We run a cable works with its own fleet and our own repair shop, and we want a driverless stacker forklift to move pallets and cable reels between the lines and the racking. It has to carry 2 t with the load's centre 600 mm from where the pallet stops, and set pallets down on beams 2.7 m up, getting there loaded in 40 seconds or less. The pallets are 1,000 x 1,200 with open bottoms, 710 mm between the outer blocks and 100 mm of entry height. The reels lie on the floor on their flanges. These are 490 mm across, the reels are 380 mm long and they weigh up to 300 kg. The racking has no beam at floor level, and pallets also stand there.

The floor is smooth, level concrete, indoors and dry. Doors are 2.4 m high. Keep the truck within 1,000 mm wide and 1,500 kg, because our service lift takes no more, and let it turn within a 2.1 m radius. On the long straights I want at least 1.2 m/s loaded. People walk in the same aisles, so it must see them and stop, and it has to satisfy ISO 3691-4. If the automation gets stuck, anyone trained should be able to walk up and drive it away by hand.

Our chargers are 24 V. Plan for four hours between charges at 20 loads an hour, each with 50 m loaded, 50 m empty and a 1.5 m lift. We need about 300 trucks a year across our sites. We pay for every repair ourselves, so two fitters with hand tools and a hoist should be able to change the battery and anything that wears, without cutting or welding.

## Design

**Keeping 2 t upright on a 1.5 t truck**

The load decides the layout. A counterbalanced truck would carry 2 t about 0.9 m ahead of its front wheels. With ballast 1.2 m behind them, it needs 1,500 kg just to balance, which is the whole mass limit. So the truck needs legs under the load. Legs outside a 1,000 mm pallet would make it about 1,240 mm wide. I put them under the forks, where they enter the open-bottom pallet too.

That stacks everything into the 100 mm entry. The forks' top lies at 90 mm when lowered, the legs' at 78 mm, and the load rollers are 80 mm in diameter. The forks measure 695 mm over both, which leaves 7.5 mm a side between the blocks, so the tips taper by 30 mm a side. The gap between the forks is 375 mm. A 490 mm reel on the floor settles into it when the forks reach about 104 mm.

The load rollers stand at x = -925 and the load's centre at x = -895, just inside the wheelbase. Each leg is a 120 x 60 bar. With about 11.6 kN at its rollers and 865 mm to the end of the floor plate, it sees 10 kN m, or 139 MPa, against a yield of 335 MPa for S355 that thick.

**A mast that passes the door**

A one-piece mast for this lift would stand about 3.5 m high and fail at the door. Two stages with chains at 2:1 bring it to 2,133 mm lowered. A 2.7 m beam plus the pallet's 100 mm entry and some room to lift off asks for forks at 2.9 m, so I give them 3,000 mm: a 2,910 mm lift from a 1,455 mm stroke.

The cylinders lift the payload and carriage twice over, and the inner mast once: 2 x (2,000 + 166) + 240 = 4,570 kg, or 45 kN, with the two steel masses as estimates. Two 50 mm bores need 11.4 MPa. At the very bottom each piston rests on a small seat and the oil reaches only about 1,750 mm2, so the start takes 12.8 MPa against relief at 15. One central cylinder would stand 200 mm from each chain sheave. Two side cylinders stand 130 mm away, which cuts the bending in the mast's head by a third. At 10.8 l/min the forks rise at 92 mm/s.

The payload hangs 988 mm ahead of the chains. Over the carriage's 380 mm roller base that makes, with the carriage's own weight, about 27 kN on each roller, so I use 110 mm track rollers in 147 x 56 x 18 channels. At full lift the two mast stages overlap by 377 mm between rollers, with about 29 kN on each. Overturning ends in the chassis: 21 kN m over the 500 mm between floor and lower tie is 42 kN, held by four M16 bolts.

The forks are 8 mm plate pressed to a channel. Where their side gussets end, each carries 9.8 kN x 600 mm = 5.9 kN m. The plain channel would see 268 MPa. A 6 mm rib inside each flank brings that to 164 MPa.

**One driven wheel**

The drive wheel steers 90 degrees each way, so the truck turns about its load rollers. Rolling 3.3 t at 2 percent takes about 650 N. The 1.5 kW motor gives 4.8 N m x 24 x 0.94 = 108 N m, or 940 N at the 230 mm wheel, and 1.5 m/s at 3,000 rpm. The 16 N m brake holds back about 3.3 kN, which stops the loaded truck in roughly 1.1 m from full speed, as long as the wheel grips. That takes a friction of 0.43, and more forks first, so the distance has to be measured loaded before the scanners' fields are set.

I estimate 7.6 kN on the drive wheel. Turning it on the spot takes around 100 N m, and the servo gives 270 N m through its reducer and an 18:92 gear pair. A four-point slewing bearing carries the unit, and two dowels fix its place and so the gears' centre distance. Two castors with 800 N of spring load each steady the rear without lifting the drive wheel.

**Seeing people, and being driven by hand**

One safety scanner looks rearward over the bumper and one looks forward between the legs. Lowered forks block the forward one, so the truck travels with them at 300 mm or more. Nothing watches the flanks. Steered beyond 30 degrees, with the forks under 300 mm, or with them above about 1 m, it is held to 0.3 m/s. Stop buttons, scanners and contact edge act through two channels that drop two contactors in series and set the brake. A tiller above the hood takes over by hand, and its tilt switch cuts traction near either end of the tilt.

The navigation scanner has to look over people and goods, so it stands on a column over the control box, though the mast still hides part of its forward view. The box has its own two posts, leaving a gap to the mast through which the battery is hoisted.

**Making 300 a year**

That volume suits laser- and flame-cut plate, sawn tube and rolled channel, welded in jigs and painted. Tapped and reamed holes are finished after cutting. Pins, stubs, pistons and glands are turned. The hood is ABS, vacuum formed over one tool, so its sides have 3 degrees of draft. Gearbox, motors, power pack, battery, controllers, scanners, rollers and chains are bought.

The steered motor's leads arch over its encoder in a slack loop. Two fork leads run over pulleys beside the chain sheaves, kept taut by springs. The lift hoses stay on the fixed mast, with a burst valve at each cylinder.

**Assembly and repair**

Chassis, masts, carriage and box are welded first. The gearbox is joined to its wheel and slewing bearing on the bench and raised from below, and the motor is bolted on from above. The carriage goes into the inner mast and that into the outer one; then the two top rollers drop into open slots and are clamped by nuts. Battery, lid and hood go in last, so they come out first. Track rollers sit behind circlips, and side pads on one screw each. The load rollers come out in pairs with the rockers that carry them, once a stop screw and a pin are out. The drive wheel comes off five nuts with the truck's rear hoisted.

**Check against the brief**

- 2 t at 600 mm: met for static strength by calculation, with the forks at 164 MPa against 355. Fatigue isn't shown: the welds at the gussets' feet and along the legs must be worked out for the truck's life and mix of loads, which I have to ask you for, with thicker ribs or legs if they fall short. Stability isn't met yet, and is to be tested. The load's centre is only 30 mm inside the rollers, and at full height the common centre is about 2.7 m up over a half-track of 0.27 m, less than 6 degrees sideways, as the castors are sprung. The load rollers carry 23.2 of 32.4 kN, so the base under that centre is only 0.27 x 23.2 / 32.4 = 0.19 m, or 4 degrees. The castors' hard stops, which now come after 14 mm, must come much sooner, at a travel to be set on a tilt table with 2 t raised; that may cost the drive wheel grip on bumps. The castors then also need shims that come out as the drive wheel's tyre wears, or they would take the weight off it and its brake.
- 2.7 m beams: met, forks to 3,000 mm. The legs, 655 mm over both and 78 mm high, pass under a pallet that stands below. Time: met, 32 s.
- Pallets and reels: met for size. Docking within 7.5 mm a side isn't shown: the errors of camera, navigation and steering have to be added up, and tried on your pallets.
- Door: met, 2,133 mm lowered and 2,238 mm with the forks at 300 mm. With them above 624 mm the mast would strike, so the software must hold them lower at doors.
- Width: met, 878 mm over the stop button and signal lamp.
- Mass: met, planned at 1,200 kg; my sum of the pieces is nearer 1,290 kg. To be weighed.
- Turning: met, 925 + 930 = 1,855 mm.
- Speed: met on straights, 1.5 m/s, only with the forks between 300 mm and about 1 m.
- Four hours: to be tested. I estimate 0.7 kW for driving and lifting and 0.2 kW for the controls, so 80 percent of 4.8 kWh lasts 4.3 hours, which is a thin margin. Losing 7 percent of capacity to ageing uses it up, so a battery of more than 200 Ah has to be found for the bay.
- People and ISO 3691-4: not met yet, and to be tested. The unwatched flanks are the weak spot, paid for in speed. A safety scanner at each front corner of the body must watch the flanks, and the way ahead when the forks are down; their places within the 1,000 mm width have to be worked out. The model below doesn't yet have these scanners, the castors' earlier stops and shims, or the separate circuit for driving by hand, and all three hold up its release.
- Driving by hand: met when the navigation is stuck, but not yet when the safety controller, its network switch or their supply fails: the contactors then stay open and the truck can't drive. For that the key must switch in a separate safety relay with its own fused supply, through which dead-man switch and stop buttons work contactors and brake, at 0.3 m/s. The tiller's angle sensor must go straight to the steering controller. The circuit, its leads and the relay's place have to be worked out.
- 24 V charging: met for voltage, by socket or contact plate. The LiFePO4 battery opens its port only to a charger that answers it. Whether yours do is still to be asked; if not, chargers or battery must change.
- Repairs: met without cutting or welding for battery, wheels, rollers, pads, chains and seals. Load rollers and sheaves are changed as sets, because their bearings are pressed in, and six of the eight mast rollers and the piston seals need the inner mast hoisted out. The mast's tracks are to be tested: 29 kN on a roller makes about 780 MPa of contact pressure, and a worn track means a new mast stage. S355 would start to yield there at about 1.67 x 345 = 576 MPa, so the rails, and the track bars on the inner ones, are of S500J0, which still welds. At their 18 and 25 mm it yields at 480 MPa, so the tracks hold to about 1.67 x 480 = 800 MPa, which is a thin margin. It needs cylindrical rollers: standard NUTR ones are crowned and press harder, so the cylindrical version must be specified.

design.py (build123d, millimetres) builds the pieces and their assembly, and ends with product, the parts list, where each made piece names the folder of its shop programs. Its other words: bodies: what moves as one, the first standing still; joins: how the copies of a body hold; joints: a tree, each at 0 in the pose drawn; stops: copies that meet at the end of a range; couples: gears, screws, belts and cables; rolls: how it runs on the floor; springs: their two ends; cables: drawn only; order: each copy with the way it comes from, and how far; show: about six seconds of the product at work; along: threaded on before the wire is fixed; carries: the load of its use; yearly: how many are made in a year; spec: the ratings, loads, sizes and flows of such a product; drives: what moves each axis; tools: tool points with their payload; unit: two parts of one bought reducer or screw. Part 1 of 5:

FILE: design.py
"""Autonomous 2 t pallet stacker. +x is the hood's end, the forks point to -x, x = 0 is the body's front edge."""

import math
from functools import cache

from build123d import *


# ---- Plate gauges, inside bend radii and clearance holes
T3, T6, T8, T10, T13, T19, T25, T32, T38, T51 = 3.04, 6.35, 7.94, 9.53, 12.7, 19.05, 25.4, 31.75, 38.1, 50.8
BEND_R = {T3: 4, T6: 10, T8: 18}
CLEAR = {3: 3.4, 4: 4.5, 5: 5.5, 6: 6.6, 8: 9, 10: 11, 12: 13.5, 16: 17.5}
PRESS = 0.015  # interference of a bearing's outer ring
PITCH = {3: 0.5, 4: 0.7, 5: 0.8, 6: 1, 8: 1.25, 10: 1.5, 12: 1.75, 16: 2}
ENTRY_D, ENTRY_PITCH, ENTRY_H = 20, 1.5, 24  # cable glands M20 x 1.5
CLINCH_HOLE = 6.4  # self-clinching nuts M5
SLOT_PLAY = 2  # of slots that take up the distance between two far fixings

# ---- Lift: the chains double the cylinders' stroke
FORK_LOW, FORK_HIGH, FORK_NOW = 90, 3000, 1275  # top of the forks: lowered, raised, as drawn
STROKE = (FORK_HIGH - FORK_LOW) / 2
RAISE = (FORK_NOW - FORK_LOW) / 2

# ---- Legs and load rollers; the rated load's centre lies inside the wheelbase
FORK_SPAN, FORK_W = 695, 160  # for reels, and for 1000 x 1200 pallets (EN 13698-2) with 710 between their outer blocks
LEG_Y = (FORK_SPAN - FORK_W) / 2
LEG_W, LEG_H, LEG_TIP, LEG_Z = 120, 60, -1065, 18
NOSE_X, NOSE_Z = -790, 22  # the nose is thinner than the bar, which leaves room for a fillet above and below
TONGUE_L, TONGUE_W = 60, (100, 30)  # the floor runs out along each leg, so that no weld lies across it
ROLL_X, ROLL_D, ROLL_W, ROLL_SPAN = -925, 80, 70, 104
WINDOW_L, WINDOW_W, ROCKER_H, SHIM = 206, 89, 40, 2
AXLE_D, AXLE_END_D, PIVOT_D = 20, 16, 20  # seats of 6204 bearings
ROCKER_Y, ROCKER_GRIP = ROLL_W / 2 + SHIM, LEG_W + SHIM + 0.2  # the shim under the circlip is picked to suit the flame-cut leg
ROCK_STOP_X, ROCK_STOP_D, ROCK_ROOM = 27, 6, 17  # a screw in a wider hole keeps a lifted rocker from turning over; on a step the leg grounds first

# ---- Body
BODY_Y, BODY_X, BODY_LOW = 415, 525, 55
SIDE_IN = BODY_Y - T6
BASE_Z = LEG_Z + LEG_H
FLOOR_Z = BASE_Z + T13
STEP_X, STEP_FRONT_Z, STEP_DIP, STEP_REAR_Z = 245, 645, (135, 625), 672
DECK_TOP, TUMBLE, TUMBLE_L = 805, 35, 72  # the side plate's top leans in by TUMBLE degrees
DECK_Z = DECK_TOP - T6
SLOT_X, SLOT_Z, SLOT_W, SLOT_H = 142, 360, 84, 290
SOCKET_AT, SOCKET_D = (367, 242), 36
FRONT_WALL_X, BAY_X, WALL_TOP = STEP_X, 465, 882  # bulkheads in front of and behind the battery
REAR_WALL_X = BAY_X - T8
LIP_X, LIP_Y, LIP_END, LIP_TOP, TAPER = 576, 324, 630, 720, 3  # the lip that carries the hood, and the hood's draft
SKIRT_Z, SKIRT_TOP, SKIRT_RISE = 100, 255, 30
SKIRT_PORT, SKIRT_HOLE = (57, 130), 28  # leads of scanner and contact edge
SHELF_X, SHELF_Y, SHELF_CORNER = 915, 400, (850, 365)
EDGE_OUT, EDGE_GRIP, EDGE_H = 18, 12, 26  # contact edge round the shelf
GUARD_W, GUARD_TOP, GUARD_L, GUARD_HOLE = 170, 215, 75, 12
POST, POST_WALL, POST_Y = 60, 4, 335
POST_X = BAY_X + POST / 2
BEAM_TOP = DECK_TOP + POST
LOOM_D, BEAM_HOLE = 36, 25  # holes that lead the loom up a post
CAP_L, CAP_W, CAP_PITCH = 116, 76, 88
LID_Y, LID_DROP = 358, 34
HAND_HOLE = (70, 130)  # over the battery plug
LID_SCREWS = [(y, WALL_TOP - 22) for y in (-110, 110)]
PORT_D, POWER_PORT = 40, (252, 745)  # grommets in the bulkheads
FRONT_PORTS, REAR_PORTS = [(s * 276, 300) for s in (-1, 1)], [(s * 368, 460) for s in (-1, 1)]  # hose on the near side, leads on the far side
CHARGE_AT, CHARGE_PITCH = (355, 240), 130  # charging plate on the far side

# ---- Hood
HOOD_WALL, HOOD_X, HOOD_REAR, HOOD_LOW, HOOD_CORNER, HOOD_EDGE = 2.85, 584, 797, 252, 75, 26  # inside sizes; a 5 mm sheet draws to this wall
HOOD_SIDE = [(540, 780), (640, 770, 40), (688, 648, 45), (840, 548)]  # top, step and shoulder
COWL_X, COWL_TOP, COWL_R, COWL_LOW, COWL_LOW_R, COWL_EDGE, COWL_BLEND, COWL_SLOPE = 680, 789, 136, 540, 78, 38, 15, 5
PANEL_W, PANEL_H, PANEL_Z, PANEL_RISE = 400, 210, 405, 5
HOOD_SCREW_X, HOOD_SCREW_Z, HOOD_GAP, WASHER_T = 606, (330, 700), 1, 1.6
NECK_SLOT, HOOD_LIFT = 50, 34  # the hood is lifted out of the skirt and drawn off past the tiller's neck

# ---- Drive unit and castors
STEER_X, WHEEL_D, WHEEL_W, STUD_PCD = 630, 230, 75, 80
AXLE_Z = WHEEL_D / 2
LAY_Y, HELICAL, BEVEL = 72, (28, 116), (22, 128)  # the gearbox's layshaft and pitch diameters
GEARBOX_TOP, GEARBOX_SPIGOT = 280, 160
MODULE, RING_TEETH, PINION_TEETH, GEAR_W, BACKLASH = 3, 92, 18, 24, 0.2
STEER_Y = MODULE * (RING_TEETH + PINION_TEETH) / 2
SLEW_BORE, SLEW_RACE, SLEW_D, SLEW_H, SLEW_STEP, SLEW_PCD_IN, SLEW_PCD_OUT = 160, 210, 260, 28, 3, 180, 240
SLEW_Z = GEARBOX_TOP + GEAR_W
DRIVE_Z = SLEW_Z + SLEW_STEP + SLEW_H
DRIVE_TOP = DRIVE_Z + T19
DRIVE_BORE, DRIVE_REAR, CHEEK_NEAR, CHEEK_FAR = 166, 780, -150, 207
MOTOR_D, MOTOR_TOP, MOTOR_PCD, BRAKE_H, BRAKE_PCD, ENCODER_PCD, ENCODER_SHAFT = 150, 545, 134, 48, 112, 72, 12
MOTOR_BOLT_L, MOTOR_BOLT_SINK = 240, 6.5
STOP_R, STOP_D, STOP_ANGLE = 102, 12, 105  # screws whose heads the motor's lug meets just past 90 degrees
SERVO_NOSE, SERVO_PITCH, SERVO_SHAFT, SERVO_TOP, KEY_W = 62, 64, 19, 180, 6
DOWEL_D, DOWEL_L, DOWEL_OUT = 8, 24, 8  # two dowels set the slewing bearing, and so the gears' centre distance
CASTOR_X, CASTOR_Y, CASTOR_D, CASTOR_W, CASTOR_TRAIL, CASTOR_TOP = 565, 232, 115, 55, 30, 165
CASTOR_PITCH = (105, 80)  # plate size 3 of EN 12532
CASTOR_TRAVEL, CASTOR_SPRING = 14, (17, 25, 66)  # two springs of 31 N/mm, 79 long when free, hold each axle down with 800 N; the drive wheel gets the rest
CHEEK_Z = CASTOR_TOP + T13
HOME_AT = (STEER_X, GEARBOX_TOP + GEAR_W / 2)  # switch that counts the pinion's teeth, as a check on the servo's encoder

# ---- Power pack, battery and controllers
PACK_X, PACK_Y, PACK_Z = 545, -235, 430
PACK_SCREWS = [(PACK_Y + y, PACK_Z + z) for y in (-69, 69) for z in (52, 135)]
BATTERY_X, BATTERY_L, BATTERY_W, BATTERY_H = 337, 155, 500, 600  # it is hoisted out between mast and control box
BATTERY_SCREWS = [(BATTERY_X + x, y) for x in (-45, 45) for y in (-314, 314)]
SINK_Y, SINK_Z, SINK_W, SINK_H = 85, 525, 440, 320  # the controllers' aluminium plate
SINK_SCREWS = [(SINK_Y + y, SINK_Z + z) for y in (-208, 208) for z in (-148, 148)]
# flanged units: middle (y, z), flange across and up, height
SINK_UNITS = {"Traction controller": (215, 490, 140, 180, 54), "Steering controller": (68, 470, 130, 150, 50), "Pump controller": (-66, 470, 120, 130, 50),
              "Main contactor": (130, 632, 64, 96, 50), "Fuse block": (10, 614, 130, 100, 50)}
CONTACTOR_PITCH = 90  # two contactors in series
POSTS = {"Traction controller": [(175, 550), (260, 550), (175, 440), (195, 495), (220, 495), (245, 495)], "Steering controller": [(20, 510), (20, 440)],
         "Pump controller": [(-35, 505), (-35, 440), (-110, 510), (-82, 510)], "Main contactor": [(114, 614), (146, 614)],
         "Fuse block": [(55, 614), (-35, 592), (0, 592), (35, 592), (-35, 640), (35, 640)]}
MOTOR_POST_Z = (510, 552)
POST_D, POST_H, LUG_H = 12, 70, 62
BAY_JUNCTION, TERMINAL_BOX = (268, 272), (90, 170, 40)
BATTERY_PLUG_Y, BATTERY_PLUG_L, BATTERY_PLUG_IN = (0, -110), 90, 30  # mating faces of the main and the charging plug (DIN 43589)
CONTACT_D, CONTACT_PITCH = 14, 44  # their main contacts
CLEAT_X, CLEAT_H, CLEAT_PITCH, CLEAT_STEP, LOOP_Z = 560, 17, 104, 14, 633  # the steered motor's leads are held here, and arch over its encoder
MOTOR_LEADS = (10, 10, 10, 7, 5)  # three phases, encoder, brake

# ---- Mast
RAIL_W, RAIL_H, RAIL_WALL, RAIL_GAP = 147, 56, 18, 5
RAIL_REAR, OUTER_Y, OUTER_TOP, INNER_TOP = 150, 385, 1883, 2085
RAIL_X, RAIL_FRONT = RAIL_REAR - RAIL_W / 2, RAIL_REAR - RAIL_W
INNER_Y = OUTER_Y - RAIL_H - RAIL_GAP
MAST_Z = FLOOR_Z + T19
INNER_LOW = MAST_Z + 1
TIE_LOW_Z, TIE_MID_Z, TIE_TOP_Z, TIE_Y, TIE_REAR = 590, 1485, OUTER_TOP - T25, 400, 255
TIE_FRONT, BARREL_ROOM = RAIL_REAR + 26, 3  # the inner mast passes the ties with a finger's gap (ISO 13854)
LUG_IN, LUG_NECK = 294, 364  # lugs that lead the mast's pull into the side plates
TOP_TIE_X, TOP_TIE_Y, TOP_TIE_IN = (-25, 272), 408, 232
FOOT_BOLTS = [(x, y) for y in (-352, 352) for x in (50, 105)]
TIE_BOLTS = [(x, y) for y in (-382, 382) for x in (175, 222)]
ROLLER_D, ROLLER_BORE, ROLLER_W = 110, 50, 32  # track rollers NUTR 50110
STUB_COLLAR, STUB_COLLAR_D, STUB_SPIGOT, STUB_L = 4, 64, 45, 40.5
PAD_D, PAD_SEAT, PAD_SHIM, PAD_FLOOR, PAD_PLAY = 34, 9, 1, 5.5, 0.5  # the side play is set by the pads' shims
ROLLER_GAP = 0.05  # to the track that a roller bears on when mast and carriage stand plumb
ROLLER_SET = (RAIL_W - ROLLER_D) / 2 - RAIL_WALL - ROLLER_GAP
INNER_STUB_Z, CARRIAGE_STUBS = 168, [(RAIL_X + ROLLER_SET, 172), (RAIL_X - ROLLER_SET, 552)]
TRACK_W, TRACK_T, TRACK_LOW = 40, 25, 480  # bar on the inner rail's back, on which the outer mast's top roller runs
TRACK_X = RAIL_REAR - RAIL_WALL - 1.5 - TRACK_T
TOP_STUB = (TRACK_X - ROLLER_D / 2 - ROLLER_GAP, 2000)  # 377 above the inner mast's roller at full lift
TOP_SPIGOT, TOP_LUG_FRONT = 38, TOP_TIE_X[0] + 8
TOP_SLOT_PLAY = 1  # behind the stub, which bears on the slot's front flank
TOP_THREAD, TOP_PITCH, TOP_SHANK, TOP_RELIEF, TOP_NUT = 36, 1.5, 47, (33.7, 5), (55, 18)  # the stub's end, and its thin nut DIN 439
CYL_X, CYL_Y, BARREL_D, BORE_D, ROD_D = 190, 330, 60, 50, 40
FOOT_H, FOOT_SPIGOT, FOOT_PITCH, FOOT_SINK, FOOT_TAP, PISTON_H, PISTON_SOCKET = 32, 6, 38, 18.4, 22, 40, 6
PORT_THREAD, PORT_PITCH, PORT_DEPTH, PORT_Z, PORT_STAND = 16.66, 1.337, 17, 16, 3  # Rp 3/8 (ISO 7)
LANDING_D, LANDING_H = 28, 1.5  # the lowered piston rests on this boss, with oil under the rest of its face
OILWAY_D, RISER_Y = 8, -12.5  # the riser opens both inside and outside the piston's seat
BONDED_SEAL = (12.7, 18, 1.5)  # under the piston screw's head
BREATHER_Z, PISTON_POCKET, ROD_LEAD_IN = 5, 15, (0.5, 3)
COLLAR_BORE = 52  # wider than the free piston seal, which passes the breather untouched and closes on a cone
COLLAR_D, COLLAR_LAP, COLLAR_PLAIN, GLAND_THREAD, GLAND_THREAD_L, GLAND_HEAD = 70, 10, 18, 56, 20, 24
PISTON_Z = MAST_Z + FOOT_H + FOOT_SPIGOT
BARREL_TOP = PISTON_Z + PISTON_H + STROKE
GLAND_Z = BARREL_TOP + COLLAR_PLAIN + GLAND_THREAD_L
ROD_Z = PISTON_Z + PISTON_H - PISTON_SOCKET
CLAMP_Z = 1355
SHEAVE_X, SHEAVE_Y, SHEAVE_Z, SHEAVE_D, SHEAVE_RIM, SHEAVE_W, SHEAVE_TREAD = 155, 200, 1805, 112, 136, 44, 26
SHEAVE_PIN_D, SHEAVE_SEAT, PULLEY_W, CHAIN_T = 30, (72, 19), 20, 12  # seats of 6306 bearings
SHEAVE_CORNER = 1.5  # radius between the hardened tread and the flanges
ANCHOR_STUD, ANCHOR_SET, ANCHOR_EYE = 90, 20, 42  # nuts above and below set the chains' length
CHAIN_R = (SHEAVE_D + CHAIN_T) / 2 + 0.5
HANGER_IN = SHEAVE_W / 2 + SHIM
PULLEY_Y = SHEAVE_Y - HANGER_IN - T13 - SHIM - PULLEY_W / 2
FOOT_TIE_H = 120
LIMIT_AT, LIMIT_PITCH, LIMIT_LEAD = (195, 282), 20, (200, 215)  # switches under the ties see the inner rail until its foot has passed
LEAD_SPRING, LEAD_SPRING_FREE, NIPPLE_HEX, LEAD_BOW = (21, 25, 85), 120, 5, 100  # keeps a fork lead taut while the chains stretch

# ---- Carriage and forks, lowered
FORK_H, FORK_L, PLATE_X, PLATE_TOP = 75, 1150, -90, 585
FORK_UNDER, FORK_BEND = FORK_LOW - FORK_H, BEND_R[T8] + T8
GUSSET_FOOT, GUSSET_KNEE, GUSSET_NECK = -295, (-195, 410), -138
FORK_TIP = GUSSET_FOOT - FORK_L
TIP_L, TIP_TAPER, TIP_RISE = 120, 30, 15  # leads the fork into a pallet
RIB_END, RIB_TAPER = -780, 150  # ribs inside the forks' sides
FORK_WINDOW = (180, 80)  # the load rollers rock up into it
CHEEK_OUT = INNER_Y - RAIL_H - RAIL_GAP
CHEEK_IN = CHEEK_OUT - T19
UNDER_TRAVEL, OVER_TRAVEL = 12, 20  # the pistons end the stroke, and the carriage could run on so far
CHEEK_LOW, CHEEK_TOP, CHEEK_REAR, CHEEK_NOTCH = 125, INNER_TOP - STROKE - OVER_TRAVEL, 134, (116, 150)
ANCHOR_BAR_Z, ANCHOR_BAR_W, BRACE_Z = 165, 54, 515
TIP_PLATE_X, TIP_EYE_Z, HEEL_EYE_Y, HEEL_EYE_Z = FORK_TIP + 20, 58, 220, 140
CAMERA_Z, CAMERA_ENTRY, WIRE_AT, JUNCTION_Z, PLATE_NOTCH = 360, (0, 425), (32, -80), 240, 115
STOP_SCREWS = [(y * (CHEEK_IN + T19 / 2), CHEEK_NOTCH[1] - UNDER_TRAVEL - 9) for y in (-1, 1)]
REEL_D, REEL_L, REEL_X = 490, 380, -1115  # the load, without its windings

# ---- Control box and sensor column
BOX_FRONT, BOX_REAR, BOX_Y, BOX_LOW, BOX_TOP = 420, 610, 415, 1240, 1590
DOOR_X, BOX_IN = BOX_REAR - T3, BOX_Y - T3
BOX_MID = (BOX_LOW + BOX_TOP) / 2
DOOR_SCREWS = [(y, BOX_MID + z) for y in (-396, 396) for z in (-140, 0, 140)]
DOOR_STUDS, DOOR_LIFT = [(y, BOX_MID + 105) for y in (-396, 396)], 8  # the door hangs on them by keyholes
SCREEN_AT, SCREEN_W, SCREEN_H = (-40, 1420), 160, 128
BUTTONS, BUTTON_HOLE = [(y, z) for z in (1500, 1425) for y in (150, 215)], 22.5
STRIP_Z, STRIP_L, STRIP_H, STRIP_PITCH = 1284, 750, 48, 720
SPEAKER_AT, SPEAKER_D, VENT_AT, LAMP_AT = (512, 1347), 100, (498, 1485), (498, 1552)
ANTENNA_AT, ANTENNA_STUD = (500, 240), 20  # low dome on the roof, since the steel box screens the radio
RACK_X = 431  # the mounting plate inside
RACK_UNITS = {"Navigation computer": (-235, 1490, 190, 140, 60), "Safety controller": (-10, 1490, 130, 110, 75), "Network radio": (190, 1490, 130, 100, 50),
              "DC converter": (-235, 1330, 130, 80, 40)}
BOARD_AT, BOARD_L, BOARD_W, BOARD_T, BOARD_PITCH, STANDOFF_H = (60, 1330), 130, 90, 1.6, (120, 80), 8
PLUGS = {"supply": (-58, 0), "CAN": (-40, 38), "spot": (20, 38), "key 1": (58, 20), "key 2": (58, 6), "key 3": (58, -8), "speaker": (-35, -38),
    "lamp": (-12, -38), "light bar": (35, -38)}  # on the board
COLUMN_X, COLUMN_TOP, COLUMN_HOLE, EYE_LEAD_Z = 470, 1878, 18, 1850
PLATFORM_X, PLATFORM_W, LIDAR_X, LIDAR_PITCH = (430, 590), 160, 487, 96
SPOT_Z, EYE_X = 1760, 552
SCANNER_X, SCANNER_PITCH = 858, 100
FRONT_SCANNER_X, LEDGE_W = PLATE_X - 52, 132  # on the chassis between the legs, scanning 140 above the floor

# ---- Tiller
TILLER_X, TILLER_PIVOT_Z, TILLER_LEAN, TILLER_SWING = 655, 896, 5, 75
ARM_T, ARM_W, ARM_WALL, ARM_L, TILLER_PIN_D = 50, 60, 3, 170, 12
BRACKET_Z, BRACKET_W, BRACKET_PITCH = 692, 160, (126, 36)
HUB_D, HUB_H, HUB_PCD, SPINDLE_D, SPINDLE_BORE = 104, 56, 88, 25, 15  # seats of 6005 bearings; a plug passes the bore
HUB_Z = BRACKET_Z + T8
NECK_D, NECK_PCD, YOKE_Z, YOKE_GAP, YOKE_FRONT, YOKE_REAR, YOKE_HOLE = 46, 34, 828, 62, -38, 28, 18
SWIVEL_STOP_R, SWIVEL_HEAD, SWIVEL_PIN_D, SWIVEL_PIN_SEAT = 40, 18, 12, 11.5  # a pin in the spindle meets two screw heads
COIL_D, COIL_WIRE, COIL_TURNS, COIL_PITCH, COIL_PRELOAD, ARBOR_L = 26, 4, 9, 4.6, 35, 52
BUFFER_D, BUFFER_L = 22, YOKE_GAP - 0.5  # on the tilt's stop pin
TILT_EYE_R, TILT_EYE_HOLE, TILT_WINDOW, TILT_SCREW_Z = 30, 8.5, 11, (56, 70)  # the dead-man switch sees the yoke's cheek, but for a window at each end of the tilt
TILT_SHIM = (TILLER_PIN_D, 18, 1)  # keeps the arm within that switch's range of the far cheek
BRACKET_SCREWS = [(y * BRACKET_PITCH[0] / 2, BRACKET_Z + 50 + z * BRACKET_PITCH[1]) for y in (-1, 1) for z in (0, 1)]

SIDES = (-1, 1)
UP, DOWN, REAR, FRONT, FAR, NEAR = (0, 0, 1), (0, 0, -1), (1, 0, 0), (-1, 0, 0), (0, 1, 0), (0, -1, 0)

# ---- Keyed plugs: thread, length and pitch. Signals M12 (IEC 61076-2-101), 24 V feeds M12 L-coded (IEC 61076-2-111), the servo M23, the antenna RP-SMA
SIGNAL, POWER, HYBRID, COAX = "Cable plug", "Power plug", "Servo plug", "Coaxial plug"
CONNECTORS, PLUG_THREAD = {SIGNAL: (12, 20, 1), POWER: (12, 20, 1), HYBRID: (23, 30, 1), COAX: (6.35, 16, 0.706)}, 6
BAY_LEADS = ["supply", "Ethernet", "near forks", "far forks", "high switch", "low switch", "wire encoder", "front scanner", "battery", "first coil",
    "second coil", "brake", "traction", "tiller sensor", "steering switch", "rear scanner", "contact edge"]
# Sockets of the bought units: place on the unit, way out, and the plug if it isn't a signal's
SOCKETS = {
    "Junction box": [*[((s * 40, y, 20), (s, 0, 0)) for y in (15, -15) for s in SIDES], *[((x, -33, 20), NEAR) for x in (-25, 25)], ((0, 33, 20), FAR)],
    "Terminal box": [((28 - 28 * (k // 6), 57.5 - 23 * (k % 6), TERMINAL_BOX[2]), UP, SIGNAL if k else POWER) for k in range(len(BAY_LEADS))],
    "Fork sensor": [((0, 0, -42), DOWN)], "Mast switch": [((5, 14, 13), FAR)], "Wire encoder": [((29, 0, 12), REAR)],
    "Tiller sensor": [((-27, 0, 13), FRONT)], "Motor encoder": [((27, 0, 13), REAR)], "Tiller head": [((0, y, -55), DOWN) for y in (-8, 19)],
    "Safety scanner": [((12, 57, 24), FRONT)], "Lidar base": [((COLUMN_X - LIDAR_X - 3, 0, 0), DOWN)], "Touch screen": [((-40, 20, -34), DOWN)],
    "Load camera": [((0, -22, 24), NEAR)], "Obstacle camera": [((-26, 0, EYE_LEAD_Z - COLUMN_TOP), FRONT)],
    "Traction controller": [((55, -20, 54), UP), ((55, -60, 54), UP)], "Steering controller": [((37, 44, 50), UP, HYBRID)],
    "Servo case": [((0, 0, SERVO_TOP), UP, HYBRID)],
    "Pump controller": [((-39, -35, 50), UP), ((-6, 10, 50), UP)], "Main contactor": [((0, 22, 50), UP)],
    "Fuse block": [((-63, 20, 30), FRONT, POWER)],
    "DC converter": [((-63, 0, 23), FRONT, POWER), ((0, 24, 23), FAR, POWER), ((63, 0, 16), REAR, POWER), ((40, 0, 40), UP), ((5, 0, 40), UP, POWER),
        ((-30, 0, 40), UP, POWER)],
    "Navigation computer": [((0, -54, 23), NEAR, POWER), ((93, 0, 23), REAR), ((55, 0, 60), UP), ((20, 35, 60), UP)],
    "Safety controller": [((-63, 0, 23), FRONT), ((63, 0, 23), REAR), ((30, -39, 16), NEAR), ((40, 10, 75), UP), ((63, 25, 63), REAR),
        ((-20, -10, 75), UP, POWER), ((-20, -39, 58), NEAR, POWER)],
    "Network radio": [((-63, 0, 23), FRONT), ((-20, 34, 27), FAR), ((20, 34, 37), FAR), ((-10, -20, 50), UP, POWER), ((-10, 22, 50), UP),
        ((20, -34, 30), NEAR), ((63, 10, 35), REAR, COAX)],
}
SOCKETS = {name: [(*socket, SIGNAL)[:3] for socket in sockets] for name, sockets in SOCKETS.items()}


def tan(degrees):
    return math.tan(math.radians(degrees))


def polar(r, degrees):
    return r * math.cos(math.radians(degrees)), r * math.sin(math.radians(degrees))


def ring_of(pcd, count, start=0.0):
    return [polar(pcd / 2, start + 360 * k / count) for k in range(count)]


def grid(across, up, middle=(0, 0)):
    return [(middle[0] + a * across / 2, middle[1] + b * up / 2) for a in SIDES for b in SIDES]


def pair(pitch, middle=(0, 0)):
    return [(middle[0] + a * pitch / 2, middle[1]) for a in SIDES]


def unit_holes(y, z, across, up, height):
    """The fixing holes of a flanged unit."""
    return grid(across - 16, up - 16, (y, z))


def outline(*corners, on=Plane.XY):
    """A closed sketch through corners (u, v) or (u, v, radius)."""
    with BuildSketch() as sketch:
        Polygon(*[c[:2] for c in corners], align=None)
        for u, v, r in (c for c in corners if len(c) == 3 and c[2]):
            fillet(sketch.vertices().sort_by_distance((u, v, 0))[0], r)
    face = sketch.face()
    return on * (face if face.normal_at().Z > 0 else -face)


def both(*half):
    """Corners on one side of the u axis, and their mirror images."""
    return [*half, *[(c[0], -c[1], *c[2:]) for c in reversed(half) if c[1]]]


def upright(*half):
    """Corners on one side of the v axis, and their mirror images."""
    return [*half, *[(-c[0], *c[1:]) for c in reversed(half) if c[0]]]


def shifted(path, by):
    """An open path moved to its left; the radii at its corners follow."""
    ways = [(Vector(b[:2]) - Vector(a[:2])).normalized() for a, b in zip(path, path[1:])]
    moved = []
    for corner, a, b in zip(path, [ways[0], *ways], [*ways, ways[-1]]):
        p = Vector(corner[:2]) + Vector(-a.Y - b.Y, a.X + b.X) * (by / (1 + a.dot(b)))
        moved.append((p.X, p.Y, *[r - by * math.copysign(1, a.cross(b).Z) for r in corner[2:]]))
    return moved


def bent(t, *path, on=Plane.XY):
    """The section of a bent plate: path is one face, the metal lies to its left. A corner without a radius takes the gauge's."""
    path = list(path)
    for k in range(1, len(path) - 1):
        if len(path[k]) == 2:
            a, b, c = (Vector(p[:2]) for p in path[k - 1:k + 2])
            path[k] = (*path[k], BEND_R[t] + t * ((b - a).cross(c - b).Z > 0))
    return outline(*path, *reversed(shifted(path, t)), on=on)


def turned(*corners):
    """Half the section of a turned piece: corners (diameter, z) or (diameter, z, chamfer)."""
    spots, points = [Vector(c[0] / 2, c[1]) for c in corners], []
    for k, corner in enumerate(corners):
        ends = (spots[k - 1], spots[(k + 1) % len(spots)])
        points += [spots[k] + (e - spots[k]).normalized() * corner[2] for e in ends] if len(corner) == 3 else [spots[k]]
    return outline(*[(p.X, p.Y) for p in points], on=Plane.XZ)


def block(x0, x1, y0, y1, z0, z1, r=0, along=Axis.Z):
    solid = Solid.make_box(x1 - x0, y1 - y0, z1 - z0, Plane(origin=(x0, y0, z0)))
    return solid.fillet(r, solid.edges().filter_by(along)) if r else solid


def rod(d, start, end):
    way = Vector(end) - Vector(start)
    return Solid.make_cylinder(d / 2, way.length, Plane(origin=start, z_dir=way))


def disc(d, z0, z1, at=(0, 0)):
    return rod(d, (*at, z0), (*at, z1))


def facing(origin, way, x_way=None):
    """A place whose z axis points along way."""
    return Location(Plane(origin=origin, z_dir=way, x_dir=x_way))


def across(x):
    """A plate drawn in (y, z), from x rearward."""
    return Location(Plane.YZ.offset(x))


def along(y):
    """A plate drawn in (x, z), from y toward the near side."""
    return Location(Plane.XZ.offset(-y))


def sideways(side, inside, t):
    """A plate drawn in (x, z) whose inner face lies at that distance from the middle."""
    return along(inside + t if side > 0 else -inside)


def lip_y(x):
    return LIP_Y - (x - LIP_X) * tan(TAPER)


def lip_place(side, z, out=0.0):
    """Where a hood screw meets the lip."""
    way = Vector(tan(TAPER), side, 0).normalized()
    return facing(Vector(HOOD_SCREW_X, side * lip_y(HOOD_SCREW_X), z) + way * out, way)


def hood_path(front, out):
    """The hood's plan from the near side round the rear, that far outside its inner face."""
    inner = [(front, -lip_y(front)), (HOOD_REAR, -lip_y(HOOD_REAR), HOOD_CORNER), (HOOD_REAR, lip_y(HOOD_REAR), HOOD_CORNER), (front, lip_y(front))]
    return shifted(inner, -out)


SKIRT_IN = round(HOOD_WALL + HOOD_GAP)
SKIRT_X = HOOD_REAR + SKIRT_IN
SHELF_TOP = SKIRT_Z + T6
SHELF_RIM = [(BODY_X + 20, -SHELF_Y), (SHELF_CORNER[0], -SHELF_CORNER[1], 110), (SHELF_X + 12, 0, 700), (*SHELF_CORNER, 110), (BODY_X + 20, SHELF_Y)]
STOP_PINS = [polar(STOP_R, a * STOP_ANGLE) for a in SIDES]
SWIVEL_STOPS = [polar(SWIVEL_STOP_R, a * (90 + math.degrees(math.asin((SWIVEL_PIN_D + SWIVEL_HEAD) / 2 / SWIVEL_STOP_R)))) for a in SIDES]
TILT_STOP = polar((ARM_T + BUFFER_D) / 2 / math.cos(math.radians(TILLER_SWING / 2)), 180 - TILLER_LEAN - TILLER_SWING / 2)
GUARD_X = SKIRT_X + T6
DOWELS = pair(SLEW_PCD_OUT)
CLEAT_SCREWS = [(CLEAT_X, s * CLEAT_PITCH / 2) for s in SIDES]
CLEAT_Y = [CLEAT_STEP * (2 - k) for k in range(len(MOTOR_LEADS))]
CYLINDERS = [(CYL_X, s * CYL_Y) for s in SIDES]
FOOT_TAPS = [polar(FOOT_PITCH / 2, a) for a in (225, 315)]  # opposite the port, and so clear of the legs
CYLINDER_SCREWS = [(CYL_X + x, s * (CYL_Y - y)) for s in SIDES for x, y in FOOT_TAPS]
REAR_CHAIN, ANCHOR_X = SHEAVE_X + CHAIN_R, SHEAVE_X - CHAIN_R


# ======== Chassis ========

@cache
def make_leg():
    with BuildPart() as leg:
        extrude(outline(*both((BAY_X, LEG_W / 2), (NOSE_X, LEG_W / 2))), LEG_H / 2, both=True)
    return leg.part


@cache
def make_leg_nose():
    with BuildPart() as nose:
        extrude(outline(*both((NOSE_X, LEG_W / 2), (LEG_TIP, LEG_W / 2, LEG_W / 2 - 5))), T51)
        with BuildSketch():
            with Locations((ROLL_X, 0)):
                RectangleRounded(WINDOW_L, WINDOW_W, 6)
        extrude(amount=T51, mode=Mode.SUBTRACT)
        with Locations(facing((ROLL_X, 0, ROLL_D / 2 - NOSE_Z), FAR)):
            Hole(PIVOT_D / 2)
        with Locations(facing((ROLL_X + ROCK_STOP_X, -LEG_W / 2, ROLL_D / 2 - NOSE_Z), FAR)):
            Hole(ROCK_STOP_D / 2, 20)
    return nose.part


@cache
def make_base_plate():
    root, tip = (w / 2 for w in TONGUE_W)
    with BuildPart() as base:
        extrude(outline(*both((0, LEG_Y - root, 20), (-TONGUE_L, LEG_Y - tip, 20), (-TONGUE_L, LEG_Y + tip, 20), (0, LEG_Y + root, 20), (0, SIDE_IN),
            (BAY_X, SIDE_IN))), T13)
        with BuildSketch():
            with Locations((BATTERY_X, 0)):
                RectangleRounded(100, 340, 30)  # air for the battery
            with Locations(*[(CYL_X, y) for _, y in CYLINDER_SCREWS[::2]]):
                SlotOverall(48, 20)  # the cylinders' screws come out downward
        extrude(amount=T13, mode=Mode.SUBTRACT)
        with Locations(*FOOT_BOLTS):
            Hole(CLEAR[16] / 2)
        with Locations(*[(WIRE_AT[0], WIRE_AT[1] + y) for y in (-52, 52)]):
            Hole(6 / 2)
    return base.part


def side_plate():
    """The far side plate without its sockets: leaning top, slanted corner and the hood's lip."""
    lean = Vector(*polar(1, 90 + TUMBLE))
    top = Vector(BODY_Y, DECK_TOP) + lean * TUMBLE_L
    with BuildPart() as side:
        extrude(bent(T6, (LIP_END, lip_y(LIP_END)), (LIP_X, LIP_Y), (BODY_X, BODY_Y), (0, BODY_Y)), DECK_Z)
        extrude(outline((0, BODY_LOW), (BAY_X - 20, BODY_LOW, 30), (BAY_X + 30, SKIRT_Z, 30), (LIP_END + 10, SKIRT_Z), (LIP_END + 10, DECK_Z + 1),
            (STEP_X, DECK_Z + 1),
                        (STEP_X, STEP_REAR_Z, 12), (*STEP_DIP, 40), (70, STEP_FRONT_Z, 40), (0, STEP_FRONT_Z, 12), on=Plane.XZ), -BODY_Y,
                            mode=Mode.INTERSECT)
        add(Pos(HOOD_X - 1, lip_y(HOOD_X - 1)) * Rot(0, 0, -TAPER) * block(0, 60, -10, 5, LIP_TOP, DECK_TOP), mode=Mode.SUBTRACT)
        extrude(bent(T6, (BODY_Y, DECK_Z - 10), (BODY_Y, DECK_TOP), (top.X, top.Y), on=Plane.YZ.offset(STEP_X)), BODY_X - 18 - STEP_X)
        slope = Plane(origin=(0, top.X, top.Y), x_dir=(1, 0, 0), z_dir=(0, -lean.Y, lean.X))
        extrude(outline((STEP_X - 1, -40), (STEP_X + 55, 1), (STEP_X - 1, 1), on=slope), 10, both=True, mode=Mode.SUBTRACT)
        extrude(outline((BODY_X - 20, 0), (BODY_X, 0, 3), (BODY_X, 14 - TUMBLE_L, 3), (BODY_X - 20, 14 - TUMBLE_L), on=slope), T6)
        with BuildSketch(Plane.XZ):
            with Locations((SLOT_X, SLOT_Z)):
                RectangleRounded(SLOT_W, SLOT_H, 8)
        extrude(amount=-BODY_Y, mode=Mode.SUBTRACT)
        with Locations(*[lip_place(1, z) for z in HOOD_SCREW_Z]):
            Hole(6 / 2, 10)
    return side.part


@cache
def make_near_side():
    with BuildPart() as side:
        add(side_plate().mirror(Plane.XZ))
        with Locations(along(-BODY_Y) * Pos(*SOCKET_AT)):
            Hole(SOCKET_D / 2 + 0.25, 10)
    return side.part


@cache
def make_far_side():
    with BuildPart() as side:
        add(side_plate())
        with Locations(*[along(BODY_Y) * Pos(*p) for p in pair(CHARGE_PITCH, CHARGE_AT)]):
            Hole(6 / 2, 10)
        with Locations(along(BODY_Y) * Pos(*CHARGE_AT)):
            Hole(PORT_D / 2, 10)
    return side.part


def bulkhead_outline(top):
    knee = DECK_Z - 4
    return outline(*upright((SIDE_IN, FLOOR_Z), (SIDE_IN, knee), (SIDE_IN - (top - knee) * tan(TUMBLE), top)))


@cache
def make_front_bulkhead():
    with BuildPart() as wall:
        extrude(bulkhead_outline(WALL_TOP - 8), T8)
        with BuildSketch():
            with Locations(*pair(2 * SIDE_IN, (0, TIE_LOW_Z - T25 / 2))):
                Rectangle(2 * (SIDE_IN - LUG_NECK) + 1, T25 + 0.6)
        extrude(amount=T8, mode=Mode.SUBTRACT)
        with Locations(*FRONT_PORTS):
            Hole(PORT_D / 2)
        with Locations(*LID_SCREWS):
            Hole(6 / 2)
    return wall.part


@cache
def make_rear_bulkhead():
    with BuildPart() as wall:
        extrude(bulkhead_outline(WALL_TOP), T8)
        with Locations(*REAR_PORTS, POWER_PORT):
            Hole(PORT_D / 2)
        with Locations(*PACK_SCREWS, *BRACKET_SCREWS):
            Hole(8 / 2)
        with Locations(*SINK_SCREWS):
            Hole(6 / 2)
        with Locations(*unit_holes(*BAY_JUNCTION, *TERMINAL_BOX)):
            Hole(5 / 2)
    return wall.part


@cache
def make_tie_lug():
    """Its neck reaches through the front bulkhead and under the mast's lower tie; the battery's ear rests on its back."""
    nose, wall = RAIL_REAR + 5, FRONT_WALL_X + T8
    with BuildPart() as lug:
        extrude(outline((nose, LUG_NECK, 5), (wall, LUG_NECK), (wall, LUG_IN), (REAR_WALL_X, LUG_IN), (REAR_WALL_X, SIDE_IN), (nose, SIDE_IN)), T25 / 2,
            both=True)
        with Locations(*[p for p in TIE_BOLTS if p[1] > 0]):
            Hole(16 / 2)
        with Locations(*[p for p in BATTERY_SCREWS if p[1] > 0]):
            Hole(8 / 2)
    return lug.part


@cache
def make_deck():
    """Its tongue covers the hood's slot; the gap under its rear edge lets the bay's warm air out."""
    with BuildPart() as deck:
        extrude(outline(*both((BAY_X, SIDE_IN - 2.5), (BODY_X - 12, SIDE_IN - 2.5), (BODY_X - 12, BODY_Y), (BODY_X, BODY_Y, BEND_R[T6] + T6),
            (HOOD_X - 1, LIP_Y - 8, 8), (HOOD_X - 1, NECK_D / 2, 3), (TILLER_X - NECK_SLOT / 2, NECK_D / 2, 3))), T6)
        with Locations(*[(POST_X, s * POST_Y) for s in SIDES]):
            Hole(BEAM_HOLE / 2 + 5)
    return deck.part


BEAM_HALF = BODY_Y - 1 - T6 / math.cos(math.radians(TUMBLE)) - POST / 2 * tan(TUMBLE)  # along its middle


def tube_section(w, h, wall, on=Plane.XY):
    with BuildSketch() as section:
        RectangleRounded(w, h, 1.5 * wall)
        RectangleRounded(w - 2 * wall, h - 2 * wall, 0.5 * wall, mode=Mode.SUBTRACT)
    return on * section.face()


@cache
def make_cross_beam():
    run = POST / 2 * tan(TUMBLE)
    with BuildPart() as beam:
        extrude(tube_section(POST, POST, POST_WALL, Plane.XZ), BODY_Y, both=True)
        extrude(outline(*upright((BEAM_HALF + 2 * run, -POST), (BEAM_HALF - 2 * run, POST)), on=Plane.YZ), POST, both=True, mode=Mode.INTERSECT)
        with Locations(*[(0, s * POST_Y) for s in SIDES]):
            Hole(BEAM_HOLE / 2)
    return beam.part


POST_L = BOX_LOW - T10 - BEAM_TOP


@cache
def make_post():
    with BuildPart() as post:
        extrude(tube_section(POST, POST, POST_WALL), POST_L)
    return post.part


@cache
def make_post_cap():
    with BuildPart() as cap:
        with BuildSketch():
            RectangleRounded(CAP_L, CAP_W, 8)
        extrude(amount=T10)
        Hole(LOOM_D / 2 + 3)
        with Locations(*grid(CAP_PITCH, CAP_W - 30)):
            Hole(8 / 2)
    return cap.part


@cache
def make_skirt():
    front = LIP_X - 2.5
    with BuildPart() as skirt:
        extrude(bent(T6, *hood_path(front, SKIRT_IN + T6), on=Plane.XY.offset(SKIRT_Z)), SKIRT_TOP + SKIRT_RISE - SKIRT_Z)
        extrude(outline((front + 25, SKIRT_TOP + SKIRT_RISE), (front + 135, SKIRT_TOP), (SHELF_X, SKIRT_TOP), (SHELF_X, SKIRT_TOP + SKIRT_RISE),
            on=Plane.XZ), BODY_Y, both=True, mode=Mode.SUBTRACT)
        with Locations(across(SKIRT_X) * Pos(*SKIRT_PORT)):
            Hole(SKIRT_HOLE / 2, 10)
    return skirt.part


@cache
def make_shelf():
    root = (BODY_X + (BODY_Y - SHELF_Y) * (LIP_X - BODY_X) / (BODY_Y - LIP_Y) + 0.5, SHELF_Y)
    inner = hood_path(LIP_X - 6, SKIRT_IN + T6)
    with BuildPart() as shelf:
        extrude(outline((root[0], -root[1]), *SHELF_RIM, root, (LIP_X - 5.3, inner[3][1] - 0.05), inner[2], inner[1],
            (LIP_X - 5.3, inner[0][1] + 0.05)), T6)
        with Locations(*[(SCANNER_X, s * SCANNER_PITCH / 2) for s in SIDES]):
            Hole(5 / 2)
    return shelf.part


@cache
def make_scanner_guard():
    with BuildPart() as guard:
        extrude(bent(T3, (GUARD_W / 2, SHELF_TOP), (GUARD_W / 2, GUARD_TOP), (-GUARD_W / 2, GUARD_TOP), (-GUARD_W / 2, SHELF_TOP), on=Plane.YZ), GUARD_L)
        extrude(outline((22, SHELF_TOP - 1), (22, GUARD_TOP - 40), (GUARD_L, GUARD_TOP - 22), (GUARD_L + 1, SHELF_TOP - 1), on=Plane.XZ), GUARD_W,
            both=True, mode=Mode.SUBTRACT)
        with Locations(*[(SCANNER_X - GUARD_X, s * SCANNER_PITCH / 2, GUARD_TOP) for s in SIDES]):
            Hole(GUARD_HOLE / 2, 5)  # for a driver on the scanner's screws
    return guard.part


@cache
def make_scanner_ledge():
    with BuildPart() as ledge:
        extrude(outline(*both((60, LEDGE_W / 2, 6), (FRONT_SCANNER_X - 52, LEDGE_W / 2, 25))), T6)
        with Locations(*[(FRONT_SCANNER_X, s * SCANNER_PITCH / 2) for s in SIDES]):
            Hole(5 / 2)
    return ledge.part


@cache
def make_castor_plate():
    with BuildPart() as plate:
        extrude(outline((BAY_X, -CHEEK_NEAR - 4), (BAY_X + 170, -CHEEK_NEAR - 4, 8), (BAY_X + 170, LIP_Y - 12, 20), (BAY_X, LIP_Y - 12)), T13)
        with Locations(*grid(*CASTOR_PITCH, (CASTOR_X, CASTOR_Y))):
            Hole(8 / 2)
    return plate.part


def drive_cheek_outline():
    return outline((BAY_X, CHEEK_Z), (SKIRT_X, CHEEK_Z), (SKIRT_X, HOOD_LOW - 6), (HOOD_REAR - 8, HOOD_LOW - 6, 4), (DRIVE_REAR - 6, DRIVE_Z),
        (BAY_X, DRIVE_Z))


@cache
def make_drive_cheek():
    with BuildPart() as cheek:
        extrude(drive_cheek_outline(), T8)
        with Locations(HOME_AT):
            Hole(12.5 / 2)
    return cheek.part


DOWEL_HOLE = DOWEL_D - 0.02


@cache
def make_drive_plate():
    front, near, far = BAY_X - STEER_X, CHEEK_NEAR - T8, CHEEK_FAR + T8
    with BuildPart() as plate:
        extrude(outline((front, near), (DRIVE_REAR - STEER_X, near, 15), (DRIVE_REAR - STEER_X, far, 15), (front, far)), T19)
        Hole(DRIVE_BORE / 2)
        with Locations(*ring_of(SLEW_PCD_OUT, 8, 22.5)):
            Hole(CLEAR[8] / 2)
        with Locations(*STOP_PINS):
            Hole(STOP_D / 2)
        with Locations((0, STEER_Y)):
            Hole(SERVO_NOSE / 2)
        with Locations(*DOWELS):
            Hole(DOWEL_HOLE / 2)
        with Locations(*grid(SERVO_PITCH, SERVO_PITCH, (0, STEER_Y))):
            Hole(6 / 2)
    return plate.part


@cache
def make_battery_lid():
    front, top = FRONT_WALL_X - T3, WALL_TOP + T3
    with BuildPart() as lid:
        extrude(bent(T3, (BAY_X - 2, top), (front, top), (front, top - LID_DROP - 6), on=Plane.XZ), LID_Y, both=True)
        with Locations(*[across(front) * Pos(*p) for p in LID_SCREWS]):
            Hole(CLEAR[6] / 2, 5)
        with BuildSketch(Plane.XY.offset(WALL_TOP)):
            with Locations((BATTERY_X, BATTERY_PLUG_Y[0] + BATTERY_PLUG_L / 2)):
                RectangleRounded(*HAND_HOLE, 25)
        extrude(amount=T3, mode=Mode.SUBTRACT)
    return lid.part


def hood_body(out):
    """The hood's solid form, that far outside its inner face."""
    front, low = HOOD_X - 30, HOOD_LOW - 60
    side = shifted(HOOD_SIDE, out)
    with BuildPart() as main:
        extrude(outline(*hood_path(front, out), on=Plane.XY.offset(low)), COWL_TOP + 20 - low)
        extrude(outline(*side, (side[-1][0], low), (side[0][0], low), on=Plane.XZ), BODY_Y, both=True, mode=Mode.INTERSECT)
        crown = [f for f in main.faces() if f.normal_at().Z > 0.1]
        fillet([e for f in crown for e in f.edges() if e.center().X > front + 2 and sum(e in g.edges() for g in crown) == 1], HOOD_EDGE + out)
    lean = (COWL_R - COWL_LOW_R) / (COWL_TOP - COWL_LOW)
    with BuildPart() as cowl:
        for z in (COWL_LOW, COWL_TOP + 20):
            r = COWL_LOW_R + (z - COWL_LOW) * lean + out * math.hypot(1, lean)
            x, y = polar(r, 90 - TAPER)
            wide = y + (COWL_X + x - front) * tan(TAPER)
            with BuildSketch(Plane.XY.offset(z)):
                with BuildLine():
                    ThreePointArc((COWL_X + x, -y), (COWL_X + r, 0), (COWL_X + x, y))
                    Polyline((COWL_X + x, y), (front, wide), (front, -wide), (COWL_X + x, -y))
                make_face()
        loft(ruled=True)
        up = Vector(tan(COWL_SLOPE), 0, 1).normalized()
        split(bisect_by=Plane(origin=Vector(HOOD_X, 0, COWL_TOP) + up * out, z_dir=up), keep=Keep.BOTTOM)
        fillet([e for e in cowl.faces().sort_by(Axis.Z)[-1].edges() if e.center().X > front + 2], COWL_EDGE + out)
    with BuildPart() as body:
        add(main.part)
        add(cowl.part)
        fillet([e for e in body.edges(Select.NEW) if e.center().X > front + 2], COWL_BLEND - out)
        for rise in (0, PANEL_RISE):
            grow = 2 * (3 * (PANEL_RISE - rise) + out * tan(math.degrees(math.atan(1 / 3)) / 2))
            with BuildSketch(Plane.YZ.offset(HOOD_REAR + out + rise)):
                with Locations((0, PANEL_Z)):
                    RectangleRounded(PANEL_W + grow, PANEL_H + grow, 25 + grow / 2)
        loft(ruled=True)
    return body.part


@cache
def make_hood():
    with BuildPart() as hood:
        add(hood_body(HOOD_WALL))
        add(block(HOOD_X, SHELF_X, -BODY_Y, BODY_Y, HOOD_LOW, BEAM_TOP), mode=Mode.INTERSECT)
        add(hood_body(0), mode=Mode.SUBTRACT)
        with Locations((TILLER_X, 0, COWL_TOP)):
            Hole(NECK_SLOT / 2, 20)
        add(block(HOOD_X, TILLER_X, -NECK_SLOT / 2, NECK_SLOT / 2, COWL_TOP - 20, BEAM_TOP), mode=Mode.SUBTRACT)
        with Locations(*[lip_place(s, z) for s in SIDES for z in HOOD_SCREW_Z]):
            Hole(8 / 2, 10)  # wide, for the welded lips' scatter; the screws are only snugged, to 2 N m
    return hood.part


# ======== Load rollers ========

@cache
def make_rocker():
    with BuildPart() as rocker:
        with BuildSketch():
            SlotCenterToCenter(ROLL_SPAN, ROCKER_H)
        extrude(amount=T6)
        Hole(PIVOT_D / 2)
        with Locations(*pair(ROLL_SPAN)):
            Hole(AXLE_END_D / 2)
        with Locations((ROCK_STOP_X, 0)):
            Hole(ROCK_ROOM / 2)
    return rocker.part


@cache
def make_roller_axle():
    end, seat, half = AXLE_END_D + 0.05, AXLE_D - 0.01, ROCKER_Y + T6  # pressed into the rockers; the bearings slide on
    with BuildPart() as axle:
        revolve(turned((0, -half), (end, -half, 0.6), (end, -ROCKER_Y), (seat, -ROCKER_Y, 0.4), (seat, ROCKER_Y, 0.4), (end, ROCKER_Y),
            (end, half, 0.6), (0, half)), Axis.Z)
    return axle.part


CIRCLIP = {12: (11.5, 1, 1.3, 1.8), 20: (19, 1.2, 1.3, 2.6), 25: (23.9, 1.2, 1.3, 3), 30: (28.6, 1.5, 1.6, 3.5), 50: (47, 2, 2.15, 5.1)}  # DIN 471: groove, thickness, groove's width, back


def headed_pin(size, d, grip, head):
    """A pin with a head below z = 0 and a DIN 471 groove beyond its grip."""
    groove, _, width, _ = CIRCLIP[size]
    with BuildPart() as pin:
        revolve(turned((0, -3), (head, -3, 0.5), (head, 0), (d, 0), (d, grip), (groove, grip), (groove, grip + width), (d, grip + width),
            (d, grip + width + 2.5, 0.8), (0, grip + width + 2.5)), Axis.Z)
    return pin.part


@cache
def make_rocker_pin():
    return headed_pin(PIVOT_D, PIVOT_D - 0.07, ROCKER_GRIP, 25)


# ======== Steering gears ========

def gear_section(teeth):
    """Involute teeth of 20 degrees, one of them on the x axis."""
    pitch = MODULE * teeth / 2
    base, root, tip = pitch * math.cos(math.radians(20)), pitch - 1.25 * MODULE, pitch + MODULE

    def half(r):
        roll = math.acos(min(base / r, 1))
        return math.degrees((math.pi * MODULE / 2 - BACKLASH / 2) / (2 * pitch) + tan(20) - math.radians(20) - math.tan(roll) + roll)

    start, edges = max(base, root), []
    for k in range(teeth):
        a, flank = 360 * k / teeth, (start, start + 0.35 * (tip - start), tip)
        up, down = [polar(r, a - half(r)) for r in flank], [polar(r, a + half(r)) for r in reversed(flank)]
        foot, heel, next_foot = polar(root, a - half(start)), polar(root, a + half(start)), polar(root, a + 360 / teeth - half(start))
        edges += [Edge.make_three_point_arc(*up), Edge.make_three_point_arc(up[2], polar(tip, a), down[0]), Edge.make_three_point_arc(*down),
            Edge.make_line(heel, next_foot)]
        if start > root:
            edges += [Edge.make_line(foot, up[0]), Edge.make_line(down[2], heel)]
    return Face(Wire(edges))


@cache
def make_ring_gear():
    with BuildPart() as gear:
        extrude(gear_section(RING_TEETH), GEAR_W, dir=(0, 0, 1))
        revolve(turned((0, 0), (GEARBOX_SPIGOT + 2, 0), (GEARBOX_SPIGOT, 1), (GEARBOX_SPIGOT, GEAR_W - 1), (GEARBOX_SPIGOT + 2, GEAR_W), (0, GEAR_W)),
            Axis.Z, mode=Mode.SUBTRACT)
        with Locations(*ring_of(SLEW_PCD_IN, 8, 22.5)):
            Hole(CLEAR[8] / 2)
    return gear.part


KEYWAY_TO = SERVO_SHAFT / 2 + 2.8  # DIN 6885


@cache
def make_steering_pinion():
    with BuildPart() as pinion:
        extrude(gear_section(PINION_TEETH), GEAR_W, dir=(0, 0, 1))
        revolve(turned((0, 0), (SERVO_SHAFT + 1, 0), (SERVO_SHAFT, 0.5), (SERVO_SHAFT, GEAR_W - 0.5), (SERVO_SHAFT + 1, GEAR_W), (0, GEAR_W)), Axis.Z,
            mode=Mode.SUBTRACT)
        extrude(outline(*both((0, KEY_W / 2), (KEYWAY_TO, KEY_W / 2))), GEAR_W, mode=Mode.SUBTRACT)
    return pinion.part


def sink_holes():
    """The fixing holes of the controllers, the fuse block and both contactors."""
    y, *rest = SINK_UNITS["Main contactor"]
    return [p for unit in (*SINK_UNITS.values(), (y + CONTACTOR_PITCH, *rest)) for p in unit_holes(*unit)]

@cache
def make_controller_plate():
    with BuildPart() as plate:
        with BuildSketch():
            with Locations((SINK_Y, SINK_Z)):
                RectangleRounded(SINK_W, SINK_H, 8)
        extrude(amount=T10)
        with Locations(*SINK_SCREWS):
            Hole(CLEAR[6] / 2)
        with Locations(*sink_holes()):
            Hole(5 / 2)
    return plate.part


# ======== Mast ========

def rail_section():
    w, inner = RAIL_W / 2, RAIL_W / 2 - RAIL_WALL
    return outline(*upright((w, 0), (w, RAIL_H), (inner, RAIL_H), (inner, RAIL_WALL)))


@cache
def make_outer_rail():
    with BuildPart() as rail:
        extrude(rail_section(), OUTER_TOP - MAST_Z)
    return rail.part


@cache
def make_inner_rail():
    with BuildPart() as rail:
        extrude(rail_section(), INNER_TOP - INNER_LOW)
        with Locations(facing((0, 0, INNER_STUB_Z - INNER_LOW), NEAR)):
            Hole(STUB_SPIGOT / 2)
    return rail.part


@cache
def make_track_bar():
    with BuildPart() as bar:
        with BuildSketch():
            Rectangle(TRACK_T, TRACK_W)
        extrude(amount=INNER_TOP - TRACK_LOW)
    return bar.part


@cache
def make_top_lug():
    """Stands on an outer rail and the top tie; the top roller's stub drops into its slot once the inner mast is in."""
    x, z = TOP_STUB
    slot = x + TOP_SLOT_PLAY / 2
    with BuildPart() as lug:
        extrude(outline((TOP_LUG_FRONT, OUTER_TOP), (RAIL_REAR, OUTER_TOP), (x + 48, z + 30, 15), (TOP_LUG_FRONT, z + 30, 15)), T25)
        with BuildSketch():
            SlotCenterPoint((slot, z + 30), (slot, z), TOP_SPIGOT + TOP_SLOT_PLAY)
        extrude(amount=T25, mode=Mode.SUBTRACT)
    return lug.part


@cache
def make_mast_foot():
    with BuildPart() as foot:
        extrude(outline(*both((TIE_FRONT, 0), (TIE_FRONT, INNER_Y - RAIL_H - 12, 20), (0, INNER_Y - RAIL_H - 12, 5), (0, TIE_Y, 5),
            (STEP_X - 8, TIE_Y, 5), (STEP_X - 8, 0))[1:]), T19)
        with Locations(*FOOT_BOLTS):
            Hole(16 / 2)
        with Locations(*[facing((*p, 0), DOWN) for p in CYLINDER_SCREWS]):
            CounterSinkHole(CLEAR[8] / 2, FOOT_SINK / 2, counter_sink_angle=90)
    return foot.part


LIMIT_SCREWS = pair(LIMIT_PITCH, LIMIT_AT)
MIDDLE_ENTRIES = [(REAR_CHAIN, s * PULLEY_Y) for s in SIDES]
LOWER_ENTRIES = [*MIDDLE_ENTRIES, LIMIT_LEAD]


def tie_outline(rear):
    r = BARREL_D / 2 + BARREL_ROOM
    return outline(*both((TIE_FRONT, CYL_Y - r, 3), (CYL_X + r, CYL_Y - r, r - 1), (CYL_X + r, CYL_Y + r, r - 1), (RAIL_REAR, CYL_Y + r),
        (RAIL_REAR, OUTER_Y), (RAIL_X, OUTER_Y), (RAIL_X + 20, TIE_Y, 10), (rear, TIE_Y, 6)))


@cache
def make_lower_tie():
    with BuildPart() as tie:
        extrude(tie_outline(STEP_X), T25)
        with Locations(*LOWER_ENTRIES):
            Hole(ENTRY_D / 2)
        with Locations(*TIE_BOLTS):
            Hole(CLEAR[16] / 2)
        with Locations(*LIMIT_SCREWS):
            Hole(5 / 2, 14)
    return tie.part


@cache
def make_middle_tie():
    with BuildPart() as tie:
        extrude(tie_outline(TIE_REAR), T38)
        with Locations(*[(RAIL_REAR, s * OUTER_Y) for s in SIDES]):
            Hole(8 / 2)  # relief for the rails' corners, which the flame can't cut sharp
        with Locations(*MIDDLE_ENTRIES):
            Hole(ENTRY_D / 2)
        with Locations(*[(REAR_CHAIN, s * SHEAVE_Y) for s in SIDES]):
            Hole(CLEAR[16] / 2)
        with Locations(*LIMIT_SCREWS):
            Hole(5 / 2, 14)
    return tie.part
